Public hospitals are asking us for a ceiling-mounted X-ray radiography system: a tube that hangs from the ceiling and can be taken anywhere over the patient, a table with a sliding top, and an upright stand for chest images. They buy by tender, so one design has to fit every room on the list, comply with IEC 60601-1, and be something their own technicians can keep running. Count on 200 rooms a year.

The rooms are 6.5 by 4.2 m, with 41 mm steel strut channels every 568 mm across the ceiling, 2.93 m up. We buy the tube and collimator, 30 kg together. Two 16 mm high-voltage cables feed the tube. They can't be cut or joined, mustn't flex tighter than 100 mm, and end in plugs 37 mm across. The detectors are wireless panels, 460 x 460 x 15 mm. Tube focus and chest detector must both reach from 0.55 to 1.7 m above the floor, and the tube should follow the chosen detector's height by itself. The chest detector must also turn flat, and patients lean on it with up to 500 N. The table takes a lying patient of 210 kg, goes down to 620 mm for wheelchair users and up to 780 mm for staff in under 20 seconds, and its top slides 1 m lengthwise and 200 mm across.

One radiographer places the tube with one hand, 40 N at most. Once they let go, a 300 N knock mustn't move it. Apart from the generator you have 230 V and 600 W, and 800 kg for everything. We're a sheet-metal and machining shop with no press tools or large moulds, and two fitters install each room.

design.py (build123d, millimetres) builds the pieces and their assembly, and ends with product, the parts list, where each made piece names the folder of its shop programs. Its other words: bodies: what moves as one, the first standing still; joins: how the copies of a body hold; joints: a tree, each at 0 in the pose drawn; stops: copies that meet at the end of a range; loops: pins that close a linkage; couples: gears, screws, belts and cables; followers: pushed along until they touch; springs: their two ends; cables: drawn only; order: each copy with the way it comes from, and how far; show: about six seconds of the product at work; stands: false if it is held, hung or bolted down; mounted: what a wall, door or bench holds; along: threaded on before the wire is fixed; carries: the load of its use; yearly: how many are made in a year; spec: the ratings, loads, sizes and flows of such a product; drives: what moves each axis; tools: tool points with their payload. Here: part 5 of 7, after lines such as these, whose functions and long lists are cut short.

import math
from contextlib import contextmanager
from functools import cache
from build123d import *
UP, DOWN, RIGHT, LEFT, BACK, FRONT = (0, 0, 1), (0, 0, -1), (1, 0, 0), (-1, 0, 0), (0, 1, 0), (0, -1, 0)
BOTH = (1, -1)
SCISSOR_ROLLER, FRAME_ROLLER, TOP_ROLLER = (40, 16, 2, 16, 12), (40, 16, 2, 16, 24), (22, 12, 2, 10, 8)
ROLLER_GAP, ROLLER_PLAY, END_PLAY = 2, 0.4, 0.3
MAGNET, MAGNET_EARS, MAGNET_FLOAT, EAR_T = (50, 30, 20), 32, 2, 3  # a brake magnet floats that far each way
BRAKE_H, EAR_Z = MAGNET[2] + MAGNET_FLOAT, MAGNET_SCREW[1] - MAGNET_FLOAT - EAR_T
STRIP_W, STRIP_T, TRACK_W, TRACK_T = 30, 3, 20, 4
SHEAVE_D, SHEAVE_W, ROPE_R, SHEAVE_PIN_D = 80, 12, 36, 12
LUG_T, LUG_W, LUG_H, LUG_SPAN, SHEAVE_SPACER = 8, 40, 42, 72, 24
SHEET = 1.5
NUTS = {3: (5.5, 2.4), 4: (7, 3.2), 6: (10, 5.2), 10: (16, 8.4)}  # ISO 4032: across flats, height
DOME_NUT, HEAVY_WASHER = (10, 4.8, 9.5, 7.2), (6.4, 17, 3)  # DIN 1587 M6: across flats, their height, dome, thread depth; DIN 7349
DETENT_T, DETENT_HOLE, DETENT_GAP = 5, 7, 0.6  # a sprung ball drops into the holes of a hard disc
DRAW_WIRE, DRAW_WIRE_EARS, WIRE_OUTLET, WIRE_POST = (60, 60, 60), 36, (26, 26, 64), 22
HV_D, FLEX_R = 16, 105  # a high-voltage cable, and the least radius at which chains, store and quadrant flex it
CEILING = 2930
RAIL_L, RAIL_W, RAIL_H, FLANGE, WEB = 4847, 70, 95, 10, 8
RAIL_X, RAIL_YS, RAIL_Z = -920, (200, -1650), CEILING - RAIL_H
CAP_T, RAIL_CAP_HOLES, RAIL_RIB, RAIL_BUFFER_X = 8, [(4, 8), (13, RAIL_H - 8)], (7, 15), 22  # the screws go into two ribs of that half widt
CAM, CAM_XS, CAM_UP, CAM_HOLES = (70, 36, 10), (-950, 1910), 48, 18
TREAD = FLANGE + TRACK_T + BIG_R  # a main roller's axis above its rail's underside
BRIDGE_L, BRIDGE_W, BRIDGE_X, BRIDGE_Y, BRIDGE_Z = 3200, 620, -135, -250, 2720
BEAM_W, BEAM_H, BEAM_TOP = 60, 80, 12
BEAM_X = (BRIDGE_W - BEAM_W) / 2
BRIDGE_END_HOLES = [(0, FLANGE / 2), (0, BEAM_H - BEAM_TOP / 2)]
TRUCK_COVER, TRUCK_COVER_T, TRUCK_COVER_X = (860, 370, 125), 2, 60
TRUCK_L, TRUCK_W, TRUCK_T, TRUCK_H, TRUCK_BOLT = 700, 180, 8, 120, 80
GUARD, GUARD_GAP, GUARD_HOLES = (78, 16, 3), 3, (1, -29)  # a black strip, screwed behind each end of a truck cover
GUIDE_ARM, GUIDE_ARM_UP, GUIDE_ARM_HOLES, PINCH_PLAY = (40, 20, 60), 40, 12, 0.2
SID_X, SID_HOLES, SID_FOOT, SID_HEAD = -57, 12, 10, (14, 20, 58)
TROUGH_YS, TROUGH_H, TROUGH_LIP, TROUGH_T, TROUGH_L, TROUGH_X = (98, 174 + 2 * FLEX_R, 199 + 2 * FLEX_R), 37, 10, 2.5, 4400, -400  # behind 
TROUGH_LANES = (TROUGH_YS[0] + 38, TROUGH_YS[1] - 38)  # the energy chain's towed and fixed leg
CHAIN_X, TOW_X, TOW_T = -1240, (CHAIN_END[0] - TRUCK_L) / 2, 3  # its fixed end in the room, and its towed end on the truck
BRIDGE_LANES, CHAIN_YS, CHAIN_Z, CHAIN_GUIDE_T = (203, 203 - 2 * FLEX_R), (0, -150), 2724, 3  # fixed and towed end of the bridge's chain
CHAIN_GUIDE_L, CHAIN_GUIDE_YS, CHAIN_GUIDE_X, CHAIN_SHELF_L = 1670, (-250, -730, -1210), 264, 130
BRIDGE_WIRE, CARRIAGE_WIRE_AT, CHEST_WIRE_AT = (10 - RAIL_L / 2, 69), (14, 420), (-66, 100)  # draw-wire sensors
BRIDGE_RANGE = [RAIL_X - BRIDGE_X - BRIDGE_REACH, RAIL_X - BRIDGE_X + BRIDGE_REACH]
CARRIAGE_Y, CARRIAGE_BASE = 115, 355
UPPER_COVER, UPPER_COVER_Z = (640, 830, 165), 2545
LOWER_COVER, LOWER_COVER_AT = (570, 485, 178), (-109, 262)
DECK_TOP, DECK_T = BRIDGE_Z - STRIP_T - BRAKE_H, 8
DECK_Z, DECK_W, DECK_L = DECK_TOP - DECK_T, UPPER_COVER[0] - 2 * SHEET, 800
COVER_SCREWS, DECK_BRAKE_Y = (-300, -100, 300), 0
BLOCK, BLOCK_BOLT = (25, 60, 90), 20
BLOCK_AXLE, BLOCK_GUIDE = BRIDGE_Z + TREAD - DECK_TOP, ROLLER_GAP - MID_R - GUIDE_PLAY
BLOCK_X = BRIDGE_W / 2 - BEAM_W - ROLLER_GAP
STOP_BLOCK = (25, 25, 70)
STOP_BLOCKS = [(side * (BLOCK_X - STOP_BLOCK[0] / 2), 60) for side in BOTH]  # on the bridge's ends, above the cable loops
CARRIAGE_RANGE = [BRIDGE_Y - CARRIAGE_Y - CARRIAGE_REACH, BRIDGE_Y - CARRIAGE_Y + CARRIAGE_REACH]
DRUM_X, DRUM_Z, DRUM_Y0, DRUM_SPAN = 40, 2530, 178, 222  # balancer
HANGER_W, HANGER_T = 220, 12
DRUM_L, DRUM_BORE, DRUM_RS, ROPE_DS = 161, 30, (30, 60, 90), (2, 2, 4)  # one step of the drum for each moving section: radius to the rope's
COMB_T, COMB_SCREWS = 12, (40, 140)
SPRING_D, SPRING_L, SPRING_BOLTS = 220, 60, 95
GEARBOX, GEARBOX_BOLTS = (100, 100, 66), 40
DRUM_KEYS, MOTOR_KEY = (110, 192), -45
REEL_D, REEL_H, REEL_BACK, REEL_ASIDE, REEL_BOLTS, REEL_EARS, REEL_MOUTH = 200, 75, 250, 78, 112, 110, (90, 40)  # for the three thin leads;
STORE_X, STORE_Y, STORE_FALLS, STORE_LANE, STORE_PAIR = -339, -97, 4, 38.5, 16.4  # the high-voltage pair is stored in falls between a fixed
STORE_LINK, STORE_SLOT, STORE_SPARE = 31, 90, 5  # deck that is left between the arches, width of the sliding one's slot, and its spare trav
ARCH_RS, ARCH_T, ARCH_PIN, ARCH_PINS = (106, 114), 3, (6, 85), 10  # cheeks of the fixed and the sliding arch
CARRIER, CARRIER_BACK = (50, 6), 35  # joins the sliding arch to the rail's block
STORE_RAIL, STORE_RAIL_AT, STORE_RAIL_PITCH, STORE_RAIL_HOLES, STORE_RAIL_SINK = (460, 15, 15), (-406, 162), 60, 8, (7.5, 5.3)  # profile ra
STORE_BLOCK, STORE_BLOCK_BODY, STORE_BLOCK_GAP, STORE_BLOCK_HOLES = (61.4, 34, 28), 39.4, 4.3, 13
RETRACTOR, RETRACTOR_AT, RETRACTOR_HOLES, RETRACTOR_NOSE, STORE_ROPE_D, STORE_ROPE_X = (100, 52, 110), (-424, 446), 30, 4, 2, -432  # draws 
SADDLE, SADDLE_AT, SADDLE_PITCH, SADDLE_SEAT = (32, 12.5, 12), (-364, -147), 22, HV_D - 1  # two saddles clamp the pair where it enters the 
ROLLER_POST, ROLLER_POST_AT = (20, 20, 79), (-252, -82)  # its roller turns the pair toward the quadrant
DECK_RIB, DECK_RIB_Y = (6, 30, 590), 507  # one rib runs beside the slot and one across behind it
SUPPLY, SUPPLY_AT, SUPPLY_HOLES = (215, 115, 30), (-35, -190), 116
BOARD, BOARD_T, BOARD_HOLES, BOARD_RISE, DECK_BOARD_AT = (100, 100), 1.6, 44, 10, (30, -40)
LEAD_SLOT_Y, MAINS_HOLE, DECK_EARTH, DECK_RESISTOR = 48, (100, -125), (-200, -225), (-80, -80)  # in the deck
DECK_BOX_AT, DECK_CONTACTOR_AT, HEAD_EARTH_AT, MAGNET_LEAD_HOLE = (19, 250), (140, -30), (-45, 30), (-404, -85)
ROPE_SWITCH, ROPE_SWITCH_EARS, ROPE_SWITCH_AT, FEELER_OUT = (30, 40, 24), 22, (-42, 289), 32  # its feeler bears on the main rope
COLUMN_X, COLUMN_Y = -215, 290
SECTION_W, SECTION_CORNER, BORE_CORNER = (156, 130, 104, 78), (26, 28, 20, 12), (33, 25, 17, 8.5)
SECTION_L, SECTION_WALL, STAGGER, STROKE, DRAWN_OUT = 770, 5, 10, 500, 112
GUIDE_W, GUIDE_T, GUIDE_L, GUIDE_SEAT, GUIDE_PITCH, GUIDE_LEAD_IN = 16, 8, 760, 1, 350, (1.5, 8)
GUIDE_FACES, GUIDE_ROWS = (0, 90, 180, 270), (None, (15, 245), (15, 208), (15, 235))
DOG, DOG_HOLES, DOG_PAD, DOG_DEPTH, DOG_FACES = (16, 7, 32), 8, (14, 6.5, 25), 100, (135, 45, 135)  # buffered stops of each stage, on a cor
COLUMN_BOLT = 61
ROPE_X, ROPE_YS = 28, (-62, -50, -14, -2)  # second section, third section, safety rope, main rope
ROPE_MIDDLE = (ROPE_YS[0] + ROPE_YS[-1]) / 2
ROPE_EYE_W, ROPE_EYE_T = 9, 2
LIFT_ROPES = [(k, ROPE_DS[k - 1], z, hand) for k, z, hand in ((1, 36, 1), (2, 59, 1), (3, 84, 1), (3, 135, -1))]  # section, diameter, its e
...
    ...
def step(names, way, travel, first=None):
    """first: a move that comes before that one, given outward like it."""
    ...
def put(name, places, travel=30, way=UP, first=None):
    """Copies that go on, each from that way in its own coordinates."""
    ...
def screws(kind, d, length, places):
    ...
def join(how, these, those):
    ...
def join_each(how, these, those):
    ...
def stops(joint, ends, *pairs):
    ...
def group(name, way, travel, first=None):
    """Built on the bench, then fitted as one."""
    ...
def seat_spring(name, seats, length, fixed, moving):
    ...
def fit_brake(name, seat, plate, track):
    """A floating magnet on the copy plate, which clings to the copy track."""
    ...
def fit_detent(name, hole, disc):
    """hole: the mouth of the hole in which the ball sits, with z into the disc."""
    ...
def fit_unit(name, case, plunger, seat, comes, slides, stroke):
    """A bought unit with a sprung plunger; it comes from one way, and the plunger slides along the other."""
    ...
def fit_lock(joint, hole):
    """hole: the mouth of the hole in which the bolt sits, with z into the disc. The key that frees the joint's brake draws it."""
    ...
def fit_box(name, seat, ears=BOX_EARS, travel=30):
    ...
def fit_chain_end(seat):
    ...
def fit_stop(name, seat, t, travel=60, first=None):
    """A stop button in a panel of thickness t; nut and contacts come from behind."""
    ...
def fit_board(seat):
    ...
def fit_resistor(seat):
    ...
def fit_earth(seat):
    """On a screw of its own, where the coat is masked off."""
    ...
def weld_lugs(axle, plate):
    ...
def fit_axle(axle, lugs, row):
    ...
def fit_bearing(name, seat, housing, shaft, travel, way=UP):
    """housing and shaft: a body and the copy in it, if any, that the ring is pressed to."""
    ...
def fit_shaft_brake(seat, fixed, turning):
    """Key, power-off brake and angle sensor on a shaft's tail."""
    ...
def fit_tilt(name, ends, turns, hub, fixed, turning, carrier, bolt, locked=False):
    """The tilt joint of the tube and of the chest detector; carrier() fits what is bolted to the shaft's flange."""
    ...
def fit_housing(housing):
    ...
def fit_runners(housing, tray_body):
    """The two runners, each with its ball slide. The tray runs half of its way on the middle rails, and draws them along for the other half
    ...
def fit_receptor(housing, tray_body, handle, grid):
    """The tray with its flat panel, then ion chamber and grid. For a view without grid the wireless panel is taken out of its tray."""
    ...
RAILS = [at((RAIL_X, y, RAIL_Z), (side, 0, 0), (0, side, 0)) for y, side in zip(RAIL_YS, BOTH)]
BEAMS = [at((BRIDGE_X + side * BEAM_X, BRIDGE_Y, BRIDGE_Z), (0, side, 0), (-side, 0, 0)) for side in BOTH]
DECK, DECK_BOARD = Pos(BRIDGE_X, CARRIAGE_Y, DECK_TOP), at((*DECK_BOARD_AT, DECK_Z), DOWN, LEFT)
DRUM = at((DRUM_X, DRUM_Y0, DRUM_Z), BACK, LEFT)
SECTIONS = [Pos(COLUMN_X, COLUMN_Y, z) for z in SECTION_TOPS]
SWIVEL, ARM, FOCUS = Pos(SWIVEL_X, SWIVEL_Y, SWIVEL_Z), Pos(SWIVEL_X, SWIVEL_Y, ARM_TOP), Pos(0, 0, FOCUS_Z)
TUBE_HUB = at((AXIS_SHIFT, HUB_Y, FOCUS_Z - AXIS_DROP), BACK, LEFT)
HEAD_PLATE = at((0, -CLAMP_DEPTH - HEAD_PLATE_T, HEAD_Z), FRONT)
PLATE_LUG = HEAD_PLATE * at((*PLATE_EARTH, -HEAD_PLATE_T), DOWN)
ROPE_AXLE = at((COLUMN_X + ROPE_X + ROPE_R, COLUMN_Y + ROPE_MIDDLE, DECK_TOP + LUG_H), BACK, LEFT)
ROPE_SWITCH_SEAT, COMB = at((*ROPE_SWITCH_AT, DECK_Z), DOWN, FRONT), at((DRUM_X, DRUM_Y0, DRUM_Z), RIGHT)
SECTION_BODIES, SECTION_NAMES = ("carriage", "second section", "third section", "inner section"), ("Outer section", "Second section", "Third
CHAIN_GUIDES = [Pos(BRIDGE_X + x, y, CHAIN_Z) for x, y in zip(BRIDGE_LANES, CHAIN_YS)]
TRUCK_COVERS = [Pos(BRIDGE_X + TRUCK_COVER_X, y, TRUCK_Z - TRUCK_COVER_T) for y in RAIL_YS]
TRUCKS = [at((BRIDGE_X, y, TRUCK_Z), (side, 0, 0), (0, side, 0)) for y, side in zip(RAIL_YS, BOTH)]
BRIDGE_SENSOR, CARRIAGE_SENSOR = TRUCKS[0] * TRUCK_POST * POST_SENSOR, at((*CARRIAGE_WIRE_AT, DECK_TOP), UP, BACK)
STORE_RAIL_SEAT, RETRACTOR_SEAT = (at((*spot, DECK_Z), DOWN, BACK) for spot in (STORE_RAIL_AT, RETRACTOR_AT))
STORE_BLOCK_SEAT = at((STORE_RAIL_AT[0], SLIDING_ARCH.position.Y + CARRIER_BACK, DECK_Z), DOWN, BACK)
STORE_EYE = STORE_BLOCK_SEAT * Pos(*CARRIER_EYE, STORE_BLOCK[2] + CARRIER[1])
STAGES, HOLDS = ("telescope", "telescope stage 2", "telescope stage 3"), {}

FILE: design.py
def fit_anchors(frame):
    main, safety = frame * MAIN_SEAT, frame * SAFETY_SEAT
    with group("rope anchor", DOWN, 380):
        put("Rope anchor", main)
        put("Rope end M6", main)
    screws("Flat", 6, 16, [frame * p for p in ANCHOR_SCREWS[:2]])
    with group("safety anchor", DOWN, 270):
        put("Safety anchor", safety)
        put("Safety rope end", safety, SAFETY_STUD + 2)
        below = safety * at((0, 0, -SAFETY_ANCHOR[2]), DOWN, BACK)
        put("Safety spring", below, 40)
        for n in range(2):
            put("Nut M6", below * Pos(0, 0, SAFETY_SPRING["fitted_length"] + n * NUTS[6][1]))
    screws("Flat", 6, 16, [frame * p for p in ANCHOR_SCREWS[2:]])


def fit_stroke_stop(k, seat, way):
    block = step(place("Stroke stop", seat * at((0, 0, -corner_wall(k)), BACK)), way, 200)
    screws("Flat", 5, 12 if k else 16, spots(seat * Pos(0, 0, -STOP_SINKS[k]), DOG_SCREWS))
    return block[0]


def fit_section(k):
    """A section with all that nests in it; gives the lower and the upper pad of its dog."""
    frame, pads = SECTIONS[k], None
    on(SECTION_BODIES[k])
    section = put(SECTION_NAMES[k], frame)
    if k:
        seats, dog = [frame * p for p in guide_rollers(k)], frame * dog_seat(k)
        join("press", put("Roller nut", [p * at((0, 0, -SECTION_WALL), DOWN) for p in seats], 6, first=(0, 0, 300)), section)
        put("Roller 19", seats, 8)
        put("Stop dog", dog * at((0, 0, 0), FRONT), 30, BACK)
        screws("Flat", 5, 12, spots(dog * Pos(0, 0, DOG[1]), DOG_SCREWS))
        pads = join("glue", put("Dog pad", [dog * at((0, -end * (DOG[2] + DOG_PAD[2]) / 2, 0), FRONT) for end in BOTH], 30, BACK), section)
    if k == 3:
        fit_anchors(frame)
        return pads
    if k:
        with group(SECTION_BODIES[k] + " rope end", UP, 20):
            put("Rope end M3", frame * rope_seat(k) * Pos(0, 0, TIMING_OUT))
            put("Nut M3", frame * rope_seat(k), 20, DOWN)
    put("Guide bar", [frame * Rot(0, 0, angle + 90) * Pos(0, SECTION_WALL - GUIDE_SEAT - SECTION_W[k] / 2, -SECTION_L / 2) for angle in GUIDE_FACES], SECTION_L)
    screws("Flat", 4, 10, [frame * p for p in guide_screws(k)])
    upper, lower = [frame * p for p in stroke_stops(k)]
    low = fit_stroke_stop(k, lower, DOWN)
    with group(SECTION_BODIES[k + 1], UP, 1120):
        inner = fit_section(k + 1)
    on(SECTION_BODIES[k])
    stops(STAGES[k], (DRAWN_OUT - STROKE, DRAWN_OUT), (inner[0], low), (inner[1], fit_stroke_stop(k, upper, UP)))
    return pads


def arch_cheeks(arch):
    return [arch * Pos(0, 0, side * (STORE_LANE + ARCH_T / 2)) for side in BOTH]

def fit_arch_rollers(arch, cheeks, way):
    """Each lane has rollers of its own, since the lanes run at different speeds. The pins above and below the deck go in from opposite sides."""
    put("Arch roller", [arch * Pos(*p, side * STORE_LANE / 2) for p in ARCH_HOLES for side in BOTH], 230, way)
    ends = [(p, math.copysign(1, p[1])) for p in ARCH_HOLES]
    join_each("press", put("Arch pin", [arch * at((*p, side * ARCH_PIN[1] / 2), (0, 0, -side)) for p, side in ends], 90, DOWN), cheeks)


def weld_cable_store(deck):
    ribs = [at((STORE_X + (STORE_SLOT + DECK_RIB[0]) / 2, DECK_RIB_Y - DECK_RIB[2] / 2, DECK_TOP), FRONT), at((BRIDGE_X, DECK_RIB_Y, DECK_Z), LEFT)]
    join("weld", put("Deck rib", ribs, 30, BACK) + put("Roller post", Pos(*ROLLER_POST_AT, DECK_TOP)), deck)  # the ribs are stitch welded
    cheeks = join("weld", put("Fixed arch", arch_cheeks(FIXED_ARCH), 140, BACK), deck)
    join("weld", put("Saddle post", at((*SADDLE_AT, DECK_TOP), FRONT), 30, BACK), deck)
    return cheeks


def fit_cable_store(deck, fixed):
    fit_arch_rollers(FIXED_ARCH, fixed, BACK)
    put("Roller 26", Pos(*ROLLER_POST_AT, DECK_TOP + ROLLER_POST[2]), 12)
    put("Store rail", STORE_RAIL_SEAT)
    screws("Cap", 4, 16, [STORE_RAIL_SEAT * Pos(x, 0, STORE_RAIL[2] - STORE_RAIL_SINK[1]) for x in STORE_RAIL_SCREWS])
    on("sliding arch")
    put("Store block", STORE_BLOCK_SEAT, 170, RIGHT)
    carrier = STORE_BLOCK_SEAT * Pos(0, 0, STORE_BLOCK[2])
    with group("sliding arch", DOWN, 130):
        plate = put("Arch carrier", carrier)
        cheeks = join("weld", put("Sliding arch", arch_cheeks(SLIDING_ARCH), 90), plate)
        fit_arch_rollers(SLIDING_ARCH, cheeks, RIGHT)
    screws("Cap", 4, 10, spots(carrier * Pos(0, 0, CARRIER[1]), four(STORE_BLOCK_HOLES, STORE_BLOCK_HOLES)))
    put("Rope eye 2", STORE_EYE)
    screws("Button", 5, 10, STORE_EYE * Pos(0, 0, ROPE_EYE_T))
    on("carriage")
    put("Store retractor", RETRACTOR_SEAT)
    screws("Cap", 6, 16, spots(Pos(*RETRACTOR_AT, DECK_TOP), two(0, RETRACTOR_HOLES)))
    for face, way in ((BACK, FRONT), (FRONT, BACK)):
        put("Cable saddle", at((*SADDLE_AT, STORE_Z + FLEX_R), face), 30, way)
    put("Saddle screw, thread lock", Pos(*SADDLE_AT, STORE_Z + FLEX_R + SADDLE[1]), 32)
    stops("cable store", STORE_RANGE, (cheeks[0], deck[0]), (cheeks[0], deck[0]))


def fit_carriage():
    on("carriage")
    deck = put("Deck", DECK * Pos(0, 0, -DECK_T))
    hangers = join("weld", put("Drum hanger", [DRUM * Pos(0, 0, z) for z in (-HANGER_T, DRUM_SPAN)], 30, FRONT), deck)
    lugs = weld_lugs(ROPE_AXLE, deck)
    quadrant = QUADRANT * at((0, 0, 0), FRONT)
    cheeks = join("weld", put("Quadrant cheek", [quadrant * Pos(0, 0, side * (QUADRANT_SPAN + QUADRANT_CHEEK[2]) / 2) for side in BOTH], 30, BACK), deck)
    join("weld", put("Chain shelf", CHAIN_GUIDES[1]), deck)
    fixed_arch = weld_cable_store(deck)
    put("Drum keeper", COMB, 30, FRONT)
    screws("Flat", 5, 20, [Pos(DRUM_X, DRUM_Y0 + y, DECK_TOP) for y in COMB_SCREWS])
    fit_unit("rope switch", "Rope switch", "Rope switch feeler", ROPE_SWITCH_SEAT, UP, BACK, 3)
    screws("Cap", 4, 10, spots(ROPE_SWITCH_SEAT * Pos(0, 0, 3), two(ROPE_SWITCH_EARS)))
    spring = DRUM * Pos(0, 0, DRUM_SPAN - SPRING_L)
    case = place("Balancer case", spring)
    on("drum")
    step(case + place("Balancer arbor", spring), DOWN, 220)
    on("carriage")
    screws("Cap", 8, 25, spots(DRUM * Pos(0, 0, DRUM_SPAN + HANGER_T), circle_of(SPRING_BOLTS)))
    on("drum")
    with group("drum", DOWN, 220):
        put("Rope drum", DRUM * Rot(0, 0, 90))
        eyes = [DRUM * Rot(0, 0, 90) * p for p in ROPE_SCREWS]
        for eye, (_, d, *_) in zip(eyes, LIFT_ROPES):
            put(f"Rope eye {d}", eye)
        screws("Button", 5, 10, [eye * Pos(0, 0, ROPE_EYE_T) for eye in eyes])
    with group("drum shaft", FRONT, 320):
        shaft = put("Drum shaft", DRUM)
        put("Key 8x7x40", [DRUM * key_place(DRUM_BORE, z) for z in DRUM_KEYS], 10)
    fit_bearing(6005, DRUM * Pos(0, 0, -HANGER_T), ("carriage", hangers[:1]), ("drum", shaft), 90, DOWN)
    fit_bearing(6005, DRUM * Pos(0, 0, DRUM_SPAN), ("carriage", hangers[1:]), ("drum", shaft), 90)
    put("Key 6x6x25", DRUM * key_place(TAIL_D, MOTOR_KEY), 10)
    motor = at((DRUM_X, DRUM_Y0 - HANGER_T, DRUM_Z), FRONT)
    output = place("Gear motor output", motor)
    on("carriage")
    step(place("Gear motor", motor) + output, FRONT, 80)
    screws("Cap", 6, 75, spots(motor * Pos(0, 0, GEARBOX[2]), four(GEARBOX_BOLTS, GEARBOX_BOLTS)))
    fit_shaft_brake(DRUM * Pos(0, 0, DRUM_SPAN + HANGER_T), "carriage", "drum")
    fit_box("Power supply", at((*SUPPLY_AT, DECK_Z), DOWN), SUPPLY_HOLES)
    fit_box("Stop contactor", at((*DECK_CONTACTOR_AT, DECK_Z), DOWN, BACK))
    fit_board(DECK_BOARD)
    fit_resistor(at((*DECK_RESISTOR, DECK_Z), DOWN))
    fit_earth(at((*DECK_EARTH, DECK_Z), DOWN))
    with group("telescope", DOWN, 320):
        fit_section(0)
    on("carriage")
    screws("Flat", 6, 25, spots(Pos(COLUMN_X, COLUMN_Y, DECK_TOP), four(COLUMN_BOLT, COLUMN_BOLT)))
    put("Cable roller", spots(quadrant, CABLE_ROLLERS), 90, BACK)
    pins = [quadrant * at((*p, -CABLE_PIN[1] / 2), UP, LEFT) for p in CABLE_ROLLERS]  # their slots face away from the load
    join_each("press", put("Cable roller pin", pins[:1], 80) + put("Cable roller pin", pins[1:], 80, DOWN), cheeks)
    fit_axle(ROPE_AXLE, lugs, [*[("Sheave", y - ROPE_MIDDLE) for y in ROPE_YS], ("Sheave spacer", 0)])
    put("Cable reel", REEL)
    screws("Cap", 6, 10, spots(REEL * Pos(0, 0, 4), circle_of(REEL_BOLTS, 3, REEL_EARS)))
    fit_cable_store(deck, fixed_arch)
    fit_earth(at((*HEAD_EARTH_AT, DECK_TOP), UP, LEFT))
    fit_box("Terminal box", at((*DECK_BOX_AT, DECK_TOP), UP, BACK))
    fit_box("Draw-wire sensor", CARRIAGE_SENSOR, DRAW_WIRE_EARS)
    fit_chain_end(CHAIN_GUIDES[1] * chain_seat(-1))
    seats = [DECK * at((side * BLOCK_X, y, 0), UP, (side, 0, 0)) for side, y in four(1, CARRIAGE_BASE)]
    blocks = fit_blocks("Roller block", seats, DECK_T)
    fit_block_rollers(seats, "Roller 40")
    for k, side in enumerate(BOTH, 1):
        HOLDS["carriage"] = fit_brake(f"carriage magnet {k}", DECK * at((side * BEAM_X, DECK_BRAKE_Y, 0), UP, BACK), deck[0], f"Bridge brake strip-{k}")
    return blocks


def fit_blocks(name, blocks, plate):
    names = put(name, blocks)
    screws("Cap", 8, 25, [p for block in blocks for p in spots(block * at((-BLOCK[0] / 2, 0, -plate), DOWN), two(0, BLOCK_BOLT))])
    return names


def fit_block_rollers(blocks, main):
    put("Roller 26", [block * Pos(BLOCK_GUIDE, 0, BLOCK[2]) for block in blocks], 12)
    return put(main, [block * at((0, 0, BLOCK_AXLE), RIGHT) for block in blocks], 12)


def fit_bridge_end(name, end):
    with group(name + " bridge end", way_of(end), 120):
        put("Bridge end", end)
        blocks = [p * at((0, 0, 0), DOWN) for p in spots(end, STOP_BLOCKS)]
        put("Carriage stop", blocks)
        screws("Button", 8, 20, spots(end * Pos(0, 0, CAP_T), STOP_BLOCKS))
        buffers = put("End buffer", [block * Pos(0, 0, STOP_BLOCK[2]) for block in blocks], 10)
    return buffers


def fit_rear_truck(truck):
    """What only the rear truck has: guide rollers on both sides of the rail's web, the sensors, the terminals and the chain's end."""
    arms = [truck * p for p in TRUCK_ARMS]
    put("Guide arm", arms)
    screws("Button", 6, 25, [arm * at((x, 0, -12), DOWN) for arm in arms for x, _ in two(GUIDE_ARM_HOLES)])
    put("Roller 26", [truck * p for p in TRUCK_GUIDES] + [arm * PINCH_ROLLER for arm in arms], 12)
    put("Distance switch", truck * TRUCK_SWITCH)
    screws("Cap", 4, 16, spots(truck * TRUCK_SWITCH * Pos(0, 0, SID_FOOT), two(SID_HOLES)))
    fit_box("Terminal box", truck * TRUCK_TERMINALS)
    put("Sensor post", truck * TRUCK_POST)
    screws("Flat", 5, 20, spots(truck * TRUCK_POST * at((0, 0, -TRUCK_T), DOWN), POST_SCREWS))
    fit_box("Draw-wire sensor", BRIDGE_SENSOR, DRAW_WIRE_EARS)
    put("Tow arm", truck * TRUCK_TOW)
    screws("Button", 5, 10, spots(truck * TRUCK_TOW * Pos(0, 0, TOW_T), TOW_SCREWS))
    fit_chain_end(truck * TRUCK_TOW * TOW_CHAIN)


def fit_bridge(strips):
    on("bridge")
    beams = put("Right bridge rail", BEAMS[0])
    ends = [at((BRIDGE_X, BRIDGE_Y + side * BRIDGE_L / 2, BRIDGE_Z), (0, side, 0), (-side, 0, 0)) for side in BOTH]
    end_screws = [(side * BEAM_X, y, CAP_T) for side in BOTH for _, y in BRIDGE_END_HOLES]
    front = fit_bridge_end("front", ends[1])
    beams += put("Left bridge rail", BEAMS[1], 100, BACK)
    screws("Button", 6, 20, spots(ends[1], end_screws))
    for name, seat in (("Bridge track", track_seat(BEAM_W)), ("Bridge brake strip", Pos(0, -STRIP_T))):
        join("glue", step(place(name, [beam * seat for beam in BEAMS]), BACK, BRIDGE_L), beams)
    put("Chain guide", CHAIN_GUIDES[0], 90)
    screws("Button", 5, 10, [Pos(BRIDGE_X + CHAIN_GUIDE_X, y, BRIDGE_Z + BEAM_H + CHAIN_GUIDE_T) for y in CHAIN_GUIDE_YS])
    fit_chain_end(CHAIN_GUIDES[0] * chain_seat(1))
    mains = []
    for name, truck, side, cover, strip_ in zip(("rear", "front"), TRUCKS, BOTH, TRUCK_COVERS, strips):
        put("Truck shim", spots(cover * Pos(-TRUCK_COVER_X, 0), two(BEAM_X)))
        with group(name + " truck", UP, 140):
            HOLDS["bridge"] = fit_brake(name + " truck magnet", truck * TRUCK_BRAKE, put("Truck", truck)[0], strip_)
            mains += put("Roller 40", [truck * p for p in TRUCK_MAINS], 12)
            put("Roller 26", [truck * p for p in TRUCK_TAKE_UPS], 12)
            if side > 0:
                fit_rear_truck(truck)
        screws("Cap", 8, 20, [truck * p for p in TRUCK_BOLTS])
    with group("carriage", BACK, 1700):
        blocks = fit_carriage()
    on("bridge")
    rear = fit_bridge_end("rear", ends[0])
    screws("Button", 6, 20, spots(ends[0], end_screws))
    put("Wire post", ends[0] * at((*BRIDGE_POST, 0), DOWN), 10)
    stops("carriage", CARRIAGE_RANGE, (blocks[1], front[0]), (blocks[0], rear[1]))
    return mains


def fit_ceiling():
    rails = put("Rear rail", RAILS[0], 100, FRONT) + put("Front rail", RAILS[1], 100, FRONT)
    join("glue", step(place("Rail track", [rail * track_seat(RAIL_W) for rail in RAILS]), RIGHT, RAIL_L), rails)  # an elastic adhesive keeps them quiet; seats and caps hold them
    strips = join("glue", step(place("Rail brake strip", [rail * Pos(0, -STRIP_T) for rail in RAILS]), RIGHT, RAIL_L), rails)
    cams = [at((RAIL_X + x, RAIL_YS[0] - RAIL_W / 2, RAIL_Z + CAM_UP), FRONT) for x in CAM_XS]
    put("Distance cam", cams)
    screws("Flat", 5, 16, [p for cam in cams for p in spots(cam * Pos(0, 0, CAM[2]), two(CAM_HOLES))])
    put("Ceiling outlet", OUTLET)
    put("Wire post", RAILS[0] * RAIL_POST, 10)
    with group("trough", DOWN, 100):
        trough = RAILS[0] * Pos(0, RAIL_H, TROUGH_X)
        put("Cable trough", trough)
        fit_chain_end(trough * TROUGH_CHAIN)
    with group("bridge", RIGHT, 2200):
        rollers = fit_bridge(strips)
    on("room")
    buffers = []
    for rail in RAILS:
        for end in BOTH:
            cap = rail * Pos(0, 0, end * (RAIL_L + CAP_T) / 2)
            with group(f"rail cap {len(buffers) + 1}", way_of(rail, (0, 0, end)), 30):
                put("Rail cap", cap)
                buffers += put("End buffer", cap * at((RAIL_BUFFER_X, TREAD, -end * CAP_T / 2), (0, 0, -end)), 10)
            screws("Button", 6, 20, [cap * at((*p, end * CAP_T / 2), (0, 0, end)) for p in RAIL_CAP_HOLES])
    stops("bridge", BRIDGE_RANGE, (rollers[1], buffers[1]), (rollers[0], buffers[0]))
    on("bridge")
    clear, aside = TRUCK_W / 2 + 30, (TRUCK_COVER[0], 0, 0)
    for name, cover in zip(("rear", "front"), TRUCK_COVERS):
        with group(name + " truck cover", FRONT, clear, aside):
            put("Truck cover", cover)
            put("Rail guard", [cover * p for p in GUARD_SEATS], 20, DOWN)
            screws("Button", 4, 10, [cover * p for p in GUARD_SCREWS])
            put("Nut M4", [cover * p * at((0, 0, -TRUCK_COVER_T - GUARD[2]), DOWN) for p in GUARD_SCREWS])
    put("Truck back cover", TRUCK_COVERS, clear, BACK, aside)
    screws("Button", 4, 10, [truck * p * Pos(0, 0, TRUCK_COVER_T) for truck in TRUCKS for p in TRUCK_COVER_HOLES])
    on("carriage")
    with group("carriage covers", DOWN, 1150):
        upper = put("Upper cover", Pos(BRIDGE_X, CARRIAGE_Y, UPPER_COVER_Z))
        join("weld", put("Lower cover", Pos(*LOWER_COVER_AT, UPPER_COVER_Z - LOWER_COVER[2]), 30, DOWN), upper)  # TIG stitches
    screws("Button", 4, 8, [Pos(BRIDGE_X, CARRIAGE_Y, UPPER_COVER_Z) * p for p in UPPER_COVER_SCREWS])
    put("Hose bracket", SECTIONS[0] * FIN_SCREWS[0] * Pos(0, -FIN_HOLES[0]))
    screws("Button", 5, 10, [SECTIONS[0] * p * Pos(0, 0, FIN_T) for p in FIN_SCREWS])


OUTLET = at((CHAIN_X + 120, RAIL_YS[0] + TROUGH_LANES[1], CEILING), DOWN)


def fit_head():
    with group("swivel", DOWN, 130):
        on("inner section")
        put("Swivel sleeve", SWIVEL)
        disc = put("Swivel disc", SWIVEL * Pos(0, 0, -SLEEVE_FLANGE), 30, DOWN)
        bearing = SWIVEL * at((0, 0, -SLEEVE_FLANGE - DETENT_T), DOWN)
        outer = place("Swivel bearing outer ring", bearing)
        on("arm")
        step(outer + place("Swivel bearing inner ring", bearing), DOWN, 30)
        on("inner section")
        screws("Cap", 5, 25, spots(bearing * Pos(0, 0, SLEW[2] - SLEW_SINK[1]), circle_of(SLEW_BOLTS[1], 8)))
    screws("Flat", 6, 10, [SECTIONS[3] * p for p in SLEEVE_SCREWS])
    on("arm")
    with group("arm", DOWN, 60):
        arm = put("Tube arm", ARM)
        put("Swivel shaft", ARM)
        pin = join("press", put("Stop pin", spots(ARM * Pos(0, 0, BRAKE_H + DETENT_T + 2 - STOP_PIN[1]), circle_of(STOP_PIN_R, 1, STOP_PIN_ANGLE))), arm)
        for k, seat in enumerate(ARM_BRAKES, 1):
            HOLDS["swivel"] = fit_brake(f"swivel magnet {k}", ARM * seat, arm[0], disc[0])
    screws("Cap", 5, 45, spots(ARM * at((0, 0, -ARM_T), DOWN), circle_of(SLEW_BOLTS[0], 8)))
    join("press", put("Strain relief", ARM * Pos(0, 0, -ARM_T - 5), 30, DOWN), arm)
    fit_detent("swivel detent", ARM * Rot(0, 0, DETENT_ANGLE) * Pos(DETENT_R, 0, BRAKE_H), disc[0])
    fit_lock("swivel", ARM * Pos(*ARM_LOCK, BRAKE_H))
    stops("swivel", SWIVEL_RANGE, pin + disc, pin + disc)
    rear = [FOCUS * at((side * CLAMP_X, 0, 0), RIGHT, DOWN) for side in BOTH]
    front = [clamp * Rot(0, 0, 180) for clamp in rear]

    def cradle():
        flange, behind = TUBE_HUB * at((0, 0, -TILT_FACE), DOWN), DETENT_T + TILT_SPACER
        put("Tilt disc", flange)
        put("Tilt spacer", flange * Pos(0, 0, DETENT_T))
        with group("cradle", FRONT, 30):
            put("Cradle", flange * Pos(0, 0, behind))
            put("Tube clamp", rear, 30, FRONT)
            screws("Cap", 8, 30, spots(TUBE_HUB * Pos(AXIS_SHIFT, AXIS_DROP, -TILT_FACE - behind), four(CLAMP_X, CLAMP_BOLTS)))
        return behind + CRADLE[2]

    with group("tube tilt", RIGHT, 200):
        fit_tilt("tube tilt", TILT_RANGE, TILT_RANGE, TUBE_HUB, "arm", "head", cradle, 50)
        fit_detent("tilt detent", TUBE_HUB * TILT_INDEX, "Tilt disc-1")
    screws("Flat", 8, 40, spots(TUBE_HUB * at((0, -HUB_FOOT - ARM_T, HUB_L / 2), FRONT), four(*HUB_BOLTS)))
    on("head")
    insert = FOCUS * at((0, 0, 0), RIGHT)
    housing = place("X-ray tube housing", FOCUS)
    seated = join("press", place("X-ray tube envelope", insert) + place("X-ray tube stator", insert) + place("X-ray tube window", FOCUS), housing)
    step(housing + seated + join("press", place("X-ray tube anode", insert) + place("X-ray tube cathode", insert), seated[:1]), FRONT, 160)
    put("Tube clamp", front, 100, BACK)
    screws("Cap", 6, 40, [clamp * at((CLAMP_SCREW, CLAMP_LUG, 0), BACK) for clamp in front + rear])
    join_each("clamp", [f"Tube clamp-{k + 1}" for k in range(4)], housing)
    for seat in TUBE_EARTHS:
        fit_earth(FOCUS * seat)
    put("Anode cover", FOCUS * at((TUBE_L / 2 + SHEET, 0, 0), LEFT, FRONT), 140, DOWN)
    screws("Button", 5, 10, spots(FOCUS * at((TUBE_L / 2 + SHEET, 0, 0), RIGHT), two(TUBE_END_HOLES)))
    collar = place("Collimator collar", FOCUS)
    on("collimator")
    HOLDS["collimator"] = step(collar + place("Collimator", FOCUS), DOWN, 60)
    on("head")
    for angle in PORT_ANGLES:
        put("Cap screw M6x16", FOCUS * radial(angle, COLLAR_D / 2, -PORT_SCREW), 18, first=(-30, 200, -10) if angle == 135 else None)
    with group("handle and plate", FRONT, 40):
        loop = put("Loop handle", HEAD_PLATE * Pos(0, GRIP_Y, GRIP_OUT - HEAD_PLATE_T))
        join("weld", put("Handle post", [HEAD_PLATE * Pos(side * GRIP_POST_X, GRIP_Y) for side in BOTH], 30, DOWN), loop)
        put("Head plate", HEAD_PLATE * Pos(0, 0, -HEAD_PLATE_T), 30, DOWN)
        screws("Cap", 8, 16, [HEAD_PLATE * at((side * GRIP_POST_X, GRIP_Y, -HEAD_PLATE_T), DOWN) for side in BOTH])
        fit_earth(PLATE_LUG)
    screws("Cap", 8, 20, spots(HEAD_PLATE * Pos(0, FOCUS_Z - HEAD_Z), four(CLAMP_X, CLAMP_BOLTS)))
    put("Standoff M3x60", spots(HEAD_PLATE * Pos(0, DISPLAY_Y), four(*KEY_BOARD_HOLES)), 10)
    put("Standoff M4x70", spots(HEAD_PLATE, four(*HEAD_POSTS)), 10)
    face = HEAD_PLATE * Pos(0, DISPLAY_Y, KEY_BOARD_RISE + BOARD_T)
    with group("key board", FRONT, 30):
        board = put("Key board", face * Pos(0, 0, -BOARD_T))
        join("solder", put("Display", face) + put("Release key", spots(face, KEYS)), board)
    screws("Cap", 3, 8, spots(face, four(*KEY_BOARD_HOLES)))
    put("Head shell", HEAD_PLATE, 130)
    screws("Button", 4, 8, spots(HEAD_PLATE * Pos(0, 0, HEAD[2] + HEAD_WALL), four(*HEAD_POSTS)))


# ---------------------------------------------------------------- table
CROSSING = (PIVOT_X + SPAN / 2, 0, PIVOT_Z + RISE / 2)
OUTER, INNER = at(CROSSING, FRONT, (SPAN, 0, RISE)), at(CROSSING, FRONT, (SPAN, 0, -RISE))
PUSH_WAY = (push_point() - Vector(ACTUATOR_X, 0, PIVOT_Z)).normalized()
ACTUATOR = at((ACTUATOR_X, 0, PIVOT_Z), tuple(PUSH_WAY), (PUSH_WAY.Z, 0, -PUSH_WAY.X))

TRAY = Pos(0, 0, BASE_T + TRAY_RISE + TRAY_T)
STOP, COVER = TRAY * Pos(*STOP_AT, TRAY_STEP), at((0, 0, COVER_TOP), DOWN, LEFT)
TABLE_BUCKY, TABLE_BOARD = Pos(0, 0, BUCKY_Z), TRAY * Pos(*TABLE_BOARD_AT) * Rot(0, 0, 90)
PEDALS = ("left float pedal", "up pedal", "down pedal", "right float pedal")


def fit_base():
    on("room")
    base = put("Base plate", Pos())
    join("weld", put("Pivot lug", [at((PIVOT_X, side * (INNER_Y + BAR_T / 2), PIVOT_Z), FRONT) for side in BOTH], 30, BACK)
         + put("Actuator lug", at((ACTUATOR_X, 0, PIVOT_Z), FRONT), 30, BACK)
         + put("Shroud post", [radial(angle, TIER_X - SHEET, 0) for angle in (0, 180)], 30, BACK)
         + put("Pedal lug", [at((k * PEDAL_PITCH, PEDAL_Y, PEDAL_Z), RIGHT) for k in range(-2, 3)], 30, BACK), base)
    lower = channels(OUTER_Y - SHIM_T + CHANNEL[1], PIVOT_Z + CHANNEL_SLACK)
    back_channels(lower, join("weld", put("Roller channel", lower, 50, BACK), base), 1)
    for name, x in zip(PEDALS, PEDAL_XS):
        on("room")
        seat = Pos(x, PEDAL_Y - PEDAL_LEVER, BASE_T)
        switch = place("Pedal switch", seat)
        on(name + " plunger")
        step(switch + place("Pedal switch plunger", seat), UP, 30)
        on("room")
        screws("Button", 3, 20, spots(seat * Pos(0, 0, SWITCH[2]), two(SWITCH_HOLES)))
        screws("Cap", 5, 8, seat * Pos(PEDAL_SPRING_X, 0))  # its head keeps the spring in place
        seat_spring("Pedal spring", [seat * Pos(PEDAL_SPRING_X, 0)], PEDAL_SPRING["fitted_length"], "room", name)
        on(name)
        pedal = put("Pedal", at((x, PEDAL_Y, PEDAL_Z), LEFT, FRONT), 40, BACK)
        stops(name, (0, PEDAL_TURN), pedal + base, pedal + base)
    on("room")
    put("Pedal rod", at((0, PEDAL_Y, PEDAL_Z), RIGHT), 850)
    screws("Set", 4, 8, [Pos(side * (PEDAL_HALF - PEDAL_LUG_T / 2), PEDAL_Y, PEDAL_Z + 12) for side in BOTH])


def channels(y, z):
    return [at((CHANNEL_X, side * y, z), (side, 0, 0), UP) for side in BOTH]


def back_channels(places, tracks, side):
    return join("weld", put("Channel backing", [p * Pos(side * (CHANNEL[0] + BACKING_T) / 2, 0) for p in places], 30, (side, 0, 0)), tracks)


def fit_lift():
    def pins(x, y, z, way=1):
        return [at((x, side * y, z), (0, way * side, 0)) for side in BOTH]

    def pivot(seats, first=None):
        step(place("Shim pack", seats), UP, 60)
        put("Shoulder screw", seats, 40, first=first)

    gap = INNER_Y + BAR_T
    fit_box("Stop contactor", at((*TABLE_CONTACTOR_AT, BASE_T), UP, BACK), travel=80)
    with group("scissors", RIGHT, CHANNEL_RUN_IN, (0, 0, 200)):
        on("outer scissor")
        tubes = put("Outer tube", [OUTER * Pos(x, 0) for x in OUTER_TUBES])
        bars = join_each("weld", put("Outer bar", OUTER * Pos(0, 0, -OUTER_Y - BAR_T / 2), 30, DOWN) + put("Outer bar", OUTER * Pos(0, 0, OUTER_Y + BAR_T / 2)), tubes)
        join("press", put("Bush", pins(PIVOT_X, OUTER_Y, PIVOT_Z, -1)), bars)
        join("press", put("Bush", pins(CROSSING[0], OUTER_Y, CROSSING[2], -1)), bars)
        on("inner scissor")
        with group("inner scissor", way_of(INNER, LEFT), 900):
            tubes = put("Inner tube", spots(INNER, two(INNER_TUBES)))
            join("weld", put("Push tab", INNER * Pos(-PUSH_AT, 0), 140), tubes[1:])
            bars = join_each("weld", put("Inner bar", INNER * Pos(0, 0, -INNER_Y - BAR_T / 2), 30, DOWN) + put("Inner bar", INNER * Pos(0, 0, INNER_Y + BAR_T / 2)), tubes)
            join("press", put("Bush", pins(PIVOT_X, gap, PIVOT_Z + RISE)), bars)
        pivot(pins(CROSSING[0], gap, CROSSING[2]))
        put("Scissor roller", pins(PIVOT_X + SPAN, gap, PIVOT_Z), 14)
        on("outer scissor")
        put("Scissor roller", pins(PIVOT_X + SPAN, OUTER_Y + BAR_T, PIVOT_Z + RISE), 14)
    on("room")
    pivot(pins(PIVOT_X, gap, PIVOT_Z))
    fit_box("Mains inlet", at((INLET_X, 0, BASE_T), UP, BACK), INLET_HOLES)
    fit_box("Signal connector", at((*SIGNAL_AT, BASE_T), UP, BACK), SIGNAL_HOLES)
    fit_earth(Pos(*BASE_EARTH, BASE_T))
    put("Standoff M4x10", spots(Pos(0, 0, BASE_T), TRAY_POSTS), 10)
    with group("electronics tray", UP, 600):
        put("Electronics tray", TRAY * Pos(0, 0, -TRAY_T))
        fit_stop("service stop", STOP, TRAY_T)
        fit_board(TABLE_BOARD)
        fit_box("Table supply", TRAY * Pos(*TABLE_SUPPLY_AT), TABLE_SUPPLY_HOLES)
        fit_resistor(TRAY * Pos(*RESISTOR_AT))
    put("Button screw M4x8", spots(TRAY, TRAY_POSTS), 600)
    eye = ACTUATOR * Pos(0, 0, actuator_length())
    on("actuator")
    housing = place("Actuator", ACTUATOR)
    on("actuator rod")
    BENCH[-1].append({"put": housing + place("Actuator rod", eye), "path": [way_of(ACTUATOR, (120, 0, 0)), way_of(ACTUATOR, (0, 0, 680))]})
    for body, pin, frame in (("actuator rod", "Clevis pin", eye), ("actuator", "Load pin", ACTUATOR)):
        on(body)
        put(pin, frame * at((0, -15, 0), FRONT), 60, first=(420, 0, 600))
        put("Circlip 12", frame * at((0, 15.35, 0), BACK), 80, first=(420, 0, 600))
    fit_shroud("room", 0, "Pedal shroud", "Lower shroud")
    on("table frame")
    with group("table frame", LEFT, CHANNEL_RUN_IN, (0, 0, 300)):
        beams = put("Frame beam", [at((0, side * (FRAME_Y + FRAME_BEAM[0] / 2), FRAME_TOP - FRAME_BEAM[1] / 2), (side, 0, 0), (0, side, 0)) for side in BOTH])
        ends = join_each("weld", put("Frame end", [at((side * FRAME_END_X[0], 0, FRAME_END_TOP), UP, (0, -side, 0)) for side in BOTH], 60, BACK), beams)
        hangers = join("weld", put("Shroud hanger", [radial(angle, tier_size(2)[0] - SHEET, SKIRT_Z) for angle in (0, 180)], 30, FRONT), ends)
        upper = channels(FRAME_Y, PIVOT_Z + RISE - CHANNEL_SLACK)
        tracks = join("weld", put("Roller channel", upper, 30, BACK), beams)
        for side in BOTH:
            join("weld", back_channels(upper, tracks, side), beams)
        join("weld", put("Pivot boss", pins(PIVOT_X, BOSS_Y, PIVOT_Z + RISE, -1), 50), beams)
        join("crimp", put("Rivet nut", [Pos(x, side * (BUCKY_RAIL_Y + BUCKY_RAIL_SCREW), FRAME_TOP) for side in BOTH for x in BUCKY_RAIL_HOLES]), beams)  # drawn before their necks fold
        blocks = [at((side * (CROSS_X - ROLLER_GAP), y, FRAME_END_TOP), UP, (side, 0, 0)) for side, y in four(1, CROSS_BASE)]
        fit_blocks("Frame block", blocks, FRAME_END_T)
        for k, side in enumerate(BOTH, 1):
            HOLDS["top crosswise"] = fit_brake(f"cross magnet {k}", at((side * (CROSS_X + CROSS_W / 2), 0, FRAME_END_TOP), UP, BACK), ends[k - 1], f"Cross brake strip-{k}")
    pivot(pins(PIVOT_X, OUTER_Y, PIVOT_Z + RISE, -1), (0, 0, 200))
    fit_middle_shroud(hangers[0])
    fit_shroud("table frame", 2, "Upper shroud", "Upper shroud")
    with group("frame cover", UP, 240):
        cover = put("Frame cover", COVER)
        join("glue", put("Apron", at((0, -FRAME_COVER[1] / 2, FRAME_TOP - 13), FRONT)), cover)  # foam tape
        brake_bar = join("glue", put("Detector brake bar", at((0, 0, COVER_TOP + BUCKY_BRAKE_BAR[1] / 2), RIGHT), 30, BACK), cover)
    for name, seat in zip(("end emergency stop", "rear emergency stop"), COVER_STOPS):
        fit_stop(name, COVER * seat, SHEET, 20, (0, 0, -80))
    return fit_block_rollers(blocks, "Frame roller"), brake_bar


def tier_halves(k):
    return [Rot(0, 0, turn) * Pos(0, 0, TIER_ZS[k][0]) for turn in (0, 180)]


def fit_shroud(body, k, *names):
    on(body)
    for name, half in zip(names, tier_halves(k)):
        put(name, half, 300, FRONT)
        screws("Button", 4, 6, [half * p for p in on_tier(k, TIER_SCREWS[k])])


def fit_middle_shroud(hanger):
    """The heads of four screws are the pegs by which it hangs."""
    on("middle shroud")
    x = tier_size(1)[0]
    seats = [at((side * (x - SHEET), -GLIDE_Y, GLIDE_Z), (-side, 0, 0)) for side in BOTH] + [at((0, SHEET + 0.04 - tier_crown(1), GLIDE_Z), BACK)]
    seats += [at((side * x, -OUTER_GLIDE_Y, OUTER_GLIDE_Z), (side, 0, 0)) for side in BOTH]
    for name, half in zip(("front", "rear"), tier_halves(1)):
        with group(name + " middle shroud", way_of(half, FRONT), 400):
            shell = put("Middle shroud", half)
            join("glue", put("Shroud glide", [half * Pos(0, 0, -TIER_ZS[1][0]) * seat for seat in seats]), shell)
            if name == "front":
                put("Ring end", [radial(angle, x - SHEET, RING_Z) for angle in (0, 180)], 30, DOWN)
                screws("Button", 4, 8, [half * p for p in on_tier(1, TIER_SCREWS[1])])
    screws("Button", 4, 8, [half * p for p in on_tier(1, TIER_SCREWS[1])])
    peg = screws("Cap", PEG_D, 16, [half * p for half in tier_halves(1) for p in on_tier(1, PEGS)])[0]
    stops("middle shroud", SHROUD_RANGE, (peg, "Shroud post-1"))
    FOLLOWERS.append({"joint": "middle shroud", "between": [peg, hanger], "toward": -1})


def liners(rail, axle, roller, t):
    return spots(rail * Pos(roller[1] / 2, axle), [(0, roller[0] / 2), (0, -roller[0] / 2 - ROLLER_PLAY - t)])


def fit_top(frame_rollers, brake_bar):
    rails = [at((0, side * BUCKY_RAIL_Y, COVER_TOP), (side, 0, 0), (0, side, 0)) for side in BOTH]
    with group("table detector", UP, 120):
        on("table detector")
        housing = fit_housing(TABLE_BUCKY)
        HOLDS["table detector"] = fit_brake("detector magnet", at((0, 0, BUCKY_Z), DOWN), housing, brake_bar[0])
        put("Nut M4", spots(TABLE_BUCKY * Pos(0, 0, BUCKY_T), two(MAGNET_EARS)))
        fit_runners(TABLE_BUCKY, "table tray")
        bars = [at((0, side * BUCKY_HOLES[1], BUCKY_Z - BUCKY_BAR[1]), (side, 0, 0), (0, side, 0)) for side in BOTH]
        put("Detector bar", bars, 30, FRONT)
        screws("Button", 5, 45, spots(at((0, 0, BUCKY_Z - BUCKY_BAR[1]), DOWN), four(*BUCKY_HOLES)))
        rollers = put("Roller 26", [b * p for b in bars for p in BUCKY_ROLLERS], 12)
        fit_receptor(TABLE_BUCKY, "table tray", "Bow handle", "Grid")
        screws("Button", 5, 20, spots(TABLE_BUCKY * Pos(0, 0, GRID_TOP), four(*GRID_HOLES)))
    on("table frame")
    buffers = []
    for rail in rails:
        with group(f"detector rail {len(buffers)}", way_of(rail, RIGHT), 220):
            put("Detector rail", rail)
            buffers += put("Buffer", [rail * p for p in BUCKY_BUFFERS], 20)
        screws("Button", 5, 20, [rail * at((BUCKY_RAIL_SCREW, 5, z), BACK) for z in BUCKY_RAIL_HOLES])
    stops("table detector", (-BUCKY_TRAVEL, BUCKY_TRAVEL), (rollers[1], buffers[1]), (rollers[0], buffers[0]))
    on("cross frame")
    beams = [at((side * CROSS_X, 0, CROSS_Z), (0, -side, 0), (side, 0, 0)) for side in BOTH]
    pads, rollers, rear = [], [], CROSS_L / 2 + CROSS_END_T
    for k, beam in enumerate(beams, 1):
        with group(f"cross beam {k}", way_of(beam, RIGHT), 100):
            body = put("Cross beam", beam)
            join("glue", put("Cross liner", liners(beam, CROSS_AXLE, FRAME_ROLLER, CROSS_LINER_T), 30, LEFT), body)
            join("glue", put("Cross brake strip", beam * Pos(CROSS_W / 2, -STRIP_T), 30, FRONT), body)
            pads += join("glue", put("Stop pad", [beam * p for p in CROSS_PADS], 20), body)
        for end in BOTH:
            put("Cross end", beam * Pos(0, 0, end * (rear - CROSS_END_T / 2)), 30, (0, 0, end))
    for end in BOTH:
        put("Cross tie", at((0, end * rear, CROSS_Z + CROSS_TIE[0] / 2), (-end, 0, 0), UP), 30, BACK)
        screws("Button", 6, 35, [at((side * (CROSS_X + x), end * (rear + CROSS_TIE[1]), CROSS_Z + z), (0, end, 0)) for side in BOTH for x, z in CROSS_HOLES[::2]])
    for k, side in enumerate(BOTH, 1):
        angle = at((side * (CROSS_X + CROSS_W / 2), rear, ANGLE_Z), RIGHT)
        bracket = put("Brake angle", angle, 30, RIGHT)
        screws("Button", 6, 20, [at((side * (CROSS_X + x), -rear, CROSS_Z + z), FRONT) for x, z in CROSS_HOLES[1::2]])
        screws("Button", 6, 25, [at((side * (CROSS_X + x), rear + BRAKE_ANGLE[2], CROSS_Z + z), BACK) for x, z in CROSS_HOLES[1::2]])
        HOLDS["top lengthwise"] = fit_brake(f"top magnet {k}", angle * ANGLE_BRAKE, bracket[0], "Top brake strip-1")
        rollers += put("Roller 22", [at((side * (CROSS_X + x), end * rear, EDGE_Z + EDGE_AXLE), (0, end, 0)) for end in BOTH for x in CROSS_ROLLERS], 12)
    stops("top crosswise", (-CROSS_TRAVEL, CROSS_TRAVEL), (pads[1], frame_rollers[0]), (pads[0], frame_rollers[1]))
    on("table top")
    edges, pads = [], []
    for side in BOTH:
        edge = at((0, side * EDGE_Y, EDGE_Z), (side, 0, 0), (0, side, 0))
        with group(f"edge rail {len(edges) + 1}", (0, side, 0), 80):
            edges += put("Edge rail", edge)
            join("glue", put("Edge liner", liners(edge, EDGE_AXLE, TOP_ROLLER, LINER_T), 30, LEFT), edges[-1:])
            put("Top stop", [edge * stop for stop in EDGE_STOPS], 20, BACK)
            screws("Flat", 6, 20, [edge * stop * p for stop in EDGE_STOPS for p in top_stop_screws(TOP_STOP[1])])
            pads += join("glue", put("Stop pad", [edge * p for p in EDGE_PADS], 20), edges[-1:])
            for end in BOTH:
                join("glue", put("Edge cap", edge * Pos(0, 0, end * (TOP_L - EDGE_CAP_T) / 2), 10, (0, 0, end)), edges[-1:])
            if side > 0:
                join("glue", put("Top brake strip", edge * Pos(EDGE_W / 2, -STRIP_T), 30, FRONT), edges)
    join_each("glue", put("Top panel", Pos(0, 0, TOP_Z - TOP_T)), edges)  # elastic polyurethane
    stops("top lengthwise", (-TOP_TRAVEL, TOP_TRAVEL), (pads[0], rollers[1]), (pads[1], rollers[5]))


# ---------------------------------------------------------------- chest stand
FOOT = Pos(STAND_X, STAND_Y, 0)
CHEST = FOOT * Pos(0, 0, CHEST_Z)
CHEST_HUB = CHEST * at((CHEST_AXIS_X, CHEST_HUB_Y - HUB_L / 2, CHEST_ARM_Z), BACK, LEFT)
GAS, GAS_SPAN = CHEST * at((CHEST_AXIS_X - GAS_ANCHOR, CHEST_ARM[1] - CHEST_ARM[0] / 2, CHEST_ARM_Z), BACK, (GAS_ANCHOR, 0, -GAS_CRANK)), math.hypot(GAS_ANCHOR, GAS_CRANK)
CHEST_BUCKY = CHEST * at((CHEST_AXIS_X + CHEST_BACK, 0, 0), RIGHT, DOWN)
STAND_TOP = FOOT_T + STAND_L + DECK_T
STAND_AXLE = FOOT * at((CHEST_ROPE_X - ROPE_R, 0, STAND_TOP + LUG_H), BACK, LEFT)
CHEST_SENSOR = FOOT * at((*CHEST_WIRE_AT, STAND_TOP), UP, FRONT)


def fit_hatch(seat):
    put("Stand hatch", seat)
    screws("Button", 4, 6, spots(seat * Pos(0, 0, SHEET), HATCH_SCREWS))


def fit_stand():
    on("room")
    column = FOOT * Pos(0, 0, FOOT_T)
    with group("stand column", UP, 50):
        put("Stand column", column)
        low = put("Buffer", [column * p for p in STAND_BUFFERS[:2]], 20)
        foot = put("Stand foot", FOOT, 30, DOWN)
        screws("Flat", 8, 30, [FOOT * at((*p, 0), DOWN) for p in STAND_BOLTS])
        join("press", put("Fascia pin", spots(FOOT, FASCIA_BOLTS)), foot)
    with group("fascia", UP, STAND_L):
        fascia = put("Stand fascia", column)
        strip_ = join("glue", put("Stand brake strip", column * at((-FASCIA_T, 0, STAND_L / 2), UP, BACK), 30, BACK), fascia)
        fit_hatch(column * FRONT_HATCH)
    on("counterweight")
    with group("counterweight", UP, 1100):
        plates = [FOOT * at((WEIGHT_X + k * WEIGHT[2], 0, WEIGHT_Z), RIGHT) for k in range(WEIGHT_PLATES)]
        for plate in plates:
            put("Weight plate", plate)
        put("Trim plate", plates[0] * at((0, 0, 0), DOWN))
        screws("Flat", 10, 100, spots(plates[0] * at((0, 0, -TRIM_T), DOWN), two(0, WEIGHT_BOLTS)))
        put("Nut M10", spots(plates[-1] * Pos(0, 0, WEIGHT[2]), two(0, WEIGHT_BOLTS)))
        shoes = [FOOT * at((SHOE_X, side * WEIGHT[0] / 2, WEIGHT_Z), (0, side, 0)) for side in BOTH]
        put("Weight shoe", shoes)
        screws("Flat", 5, 16, [p for shoe in shoes for p in spots(shoe * Pos(0, 0, SHOE[1]), SHOE_SPOTS)])
        put("Rope end M6", spots(plates[1] * at((0, WEIGHT[1] / 2, WEIGHT[2] / 2), BACK), two(CHEST_ROPE_Y)))
    on("chest carriage")
    with group("chest carriage", UP, 1020):
        root = put("Arm root", CHEST * at((CHEST_ARM_X, 0, CHEST_ARM_Z), RIGHT))
        arm = join("weld", put("Chest arm", CHEST * at((CHEST_ARM_X + CHEST_ARM[2] / 2, 0, CHEST_ARM_Z), RIGHT)), root)
        end = join("weld", put("Arm end", CHEST * at((CHEST_ARM_X + CHEST_ARM[2], 0, CHEST_ARM_Z), RIGHT)), arm)
        join("weld", put("Hub shelf", CHEST * Pos(CHEST_AXIS_X, CHEST_HUB_Y, CHEST_ARM_Z - HUB_FOOT), 30, RIGHT), end)
        cheeks = [put("Carriage cheek", CHEST * at((0, side * (CHEEK_Y + CHEEK_T / 2), 0), FRONT), 30, (0, 0, -side))[0] for side in BOTH]
        yoke = CHEST * at((YOKE_BAR_X, 0, YOKE_BAR_Z), RIGHT)
        plate = put("Rope yoke", yoke, 30, DOWN)
        join_each("weld", root + plate, cheeks)
        put("Grommet 16", CHEST * at((CHEST_ARM_X + CHEST_ARM[2], 0, CHEST_ARM_Z), RIGHT) * Pos(*ARM_CABLE), 10)
        put("Grommet 22", CHEST * Pos(*ARM_LEAD_HOLE, CHEST_ARM_Z - CHEST_ARM[0] / 2), 10, DOWN)
        rollers = put("Roller 40", [CHEST * at((x, side * (CHEEK_Y + CHEEK_T), z), (0, side, 0)) for side in BOTH for x, z in CHEST_AXLES], 12)
        put("Glide screw", [CHEST * at((CHEST_ROLLER_X, side * (GROOVE_Y - 25.1), z), (0, -side, 0)) for side in BOTH for z in CHEST_GLIDES])
        fit_box("Relay box", CHEST * at((RELAY_BOX_AT[0], CHEEK_Y, RELAY_BOX_AT[1]), FRONT, UP))
        for k, z in enumerate(YOKE_BRAKES, 1):
            HOLDS["chest height"] = fit_brake(f"chest magnet {k}", yoke * Pos(0, z), plate[0], strip_[0])
        put("Wire post", yoke * YOKE_EDGE * Pos(CHEST_WIRE_Y, 0), 10)
        studs = spots(yoke * YOKE_EDGE, two(CHEST_ROPE_Y))
        put("Rope adjuster", [p * Pos(0, 0, ADJUSTER_OUT) for p in studs], 40)
        for k in range(2):
            put("Nut M6", [p * at((0, 0, -YOKE_BRIDGE - k * NUTS[6][1]), DOWN) for p in studs], 18, first=(-30, 0, 0))
    on("room")
    high = put("Buffer", [column * p for p in STAND_BUFFERS[2:]], 20)
    stops("chest height", CHEST_RANGE, (rollers[1], low[0]), (rollers[0], high[0]))
    with group("stand head", UP, 30):
        lugs = weld_lugs(STAND_AXLE, put("Stand head", FOOT * Pos(0, 0, STAND_TOP - DECK_T)))
    fit_axle(STAND_AXLE, lugs, [(name, side * z) for name, z in (("Sheave", CHEST_ROPE_Y), ("Sheave spacer", SHEAVE_SPACER / 2)) for side in BOTH])
    screws("Cap", 8, 25, spots(FOOT * Pos(0, 0, STAND_TOP), STAND_BOLTS))
    screws("Cap", 5, 20, spots(FOOT * Pos(0, 0, STAND_TOP), FASCIA_BOLTS))
    fit_box("Draw-wire sensor", CHEST_SENSOR, DRAW_WIRE_EARS)
    cap = FOOT * at((-STAND_D / 2, 0, STAND_TOP - DECK_T / 2 + STAND_CAP_H - 12), DOWN)
    put("Stand cap", cap, 110, DOWN)
    screws("Button", 4, 8, [cap * p for p in STAND_CAP_HOLES])
    fit_hatch(column * REAR_HATCH)
    on("chest carriage")
    shell = CHEST * at((SHELL_X, 0, SHELL_Z), LEFT, UP)
    put("Carriage shell", shell, 540, DOWN)
    screws("Button", 4, 8, [shell * p for p in SHELL_HOLES])

    def back():
        with group("detector back", FRONT, 30):
            plate = put("Detector back", CHEST_BUCKY)
            cheek = join("weld", put("Tilt cheek", CHEST_HUB * at((0, 0, -TILT_FACE), DOWN, LEFT), 30, LEFT), plate)
            seats = [CHEST_BUCKY * at((side * CROSS_RIB_T / 2 - CHEST_ARM_Z - z, 0, -BACK_PLATE_T), BACK) for side, z in zip(BOTH, CHEEK_EDGES)]
            ribs = join_each("weld", put("Cross rib", seats, 320), plate + cheek)
            join_each("weld", put("Side rib", [CHEST_BUCKY * at((0, side * SIDE_RIB_Y, -BACK_PLATE_T), LEFT) for side in BOTH], 30, BACK), plate + ribs)
        return YOKE_T

    with group("chest tilt", BACK, 14, (240, 0, 0)):  # the spring goes through the window, then its stud into the arm's wall
        fit_tilt("chest tilt", CHEST_TILT, CHEST_TURNS, CHEST_HUB, "chest carriage", "chest detector", back, 20, locked=True)
        crank, spring = GAS * at((GAS_SPAN, 0, 2 * GAS_RISE), DOWN), []
        for body, name, frame in (("chest detector", "stud", crank), ("gas rod", "rod", crank * Pos(-GAS_L, 0)), ("gas tube", "tube", GAS), ("chest carriage", "stud", GAS)):
            on(body)
            spring += place("Gas spring " + name, frame)
        step(spring, FRONT, 30)
    put("Heavy washer", GAS * at((0, 0, -CHEST_ARM[1]), DOWN))
    put("Dome nut", GAS * at((0, 0, -CHEST_ARM[1] - HEAVY_WASHER[2]), DOWN))
    screws("Cap", 8, 25, spots(CHEST_HUB * at((0, -HUB_FOOT - YOKE_T, HUB_L / 2), FRONT), four(*HUB_BOLTS)))
    on("chest detector")
    with group("chest detector", RIGHT, 300):
        fit_housing(CHEST_BUCKY)
    pod = CHEST_BUCKY * at((*POD_AT, -BACK_PLATE_T), DOWN)
    with group("control grip", LEFT, 30):
        body = put("Control pod", pod)
        join("glue", put("Chest grip", CHEST_BUCKY * at((POD_GRIP_X, POD_AT[1], -BACK_PLATE_T), BACK), 40, RIGHT) + put("Keypad", pod * at((0, POD[1] / 2, POD[2] / 2), BACK, UP)), body)
        join("glue", put("Pod cap", pod * Pos(0, 0, POD[2])), body)
    screws("Button", 4, 16, spots(CHEST_BUCKY * Pos(0, 0, BUCKY_T), POD_HOLES))
    screws("Button", 6, 16, CHEST_BUCKY * Pos(POD_GRIP_X, POD_AT[1], BUCKY_T))
    fit_runners(CHEST_BUCKY, "chest tray")
    screws("Cap", 5, 12, spots(CHEST_BUCKY * at((0, 0, -BACK_PLATE_T), DOWN), four(*BUCKY_HOLES)))
    fit_receptor(CHEST_BUCKY, "chest tray", "Tray pull", "Chest grid")
    face = CHEST_BUCKY * Pos(0, 0, GRID_TOP - FACE[2])
    cover = put("Detector face", face)
    join("glue", put("Chin rest", face * CHIN_SEAT, 30, BACK), cover)
    screws("Button", 5, 20, spots(CHEST_BUCKY * Pos(0, 0, GRID_TOP + FACE_WALL), four(*GRID_HOLES)))


fit_ceiling()
fit_head()
fit_base()
fit_top(*fit_lift())
fit_stand()


def copies(name, piece):
    return [frame * piece for frame in PLACES[name]]


if __name__ == "__main__":
    assembly = Compound(children=[
        *copies("Rear rail", make_rear_rail()),  # Rear rail
        *copies("Front rail", make_front_rail()),  # Front rail
        *copies("Rail track", make_rail_track()),  # Rail track
        *copies("Rail brake strip", make_rail_brake_strip()),  # Rail brake strip
        *copies("Distance cam", make_distance_cam()),  # Distance cam
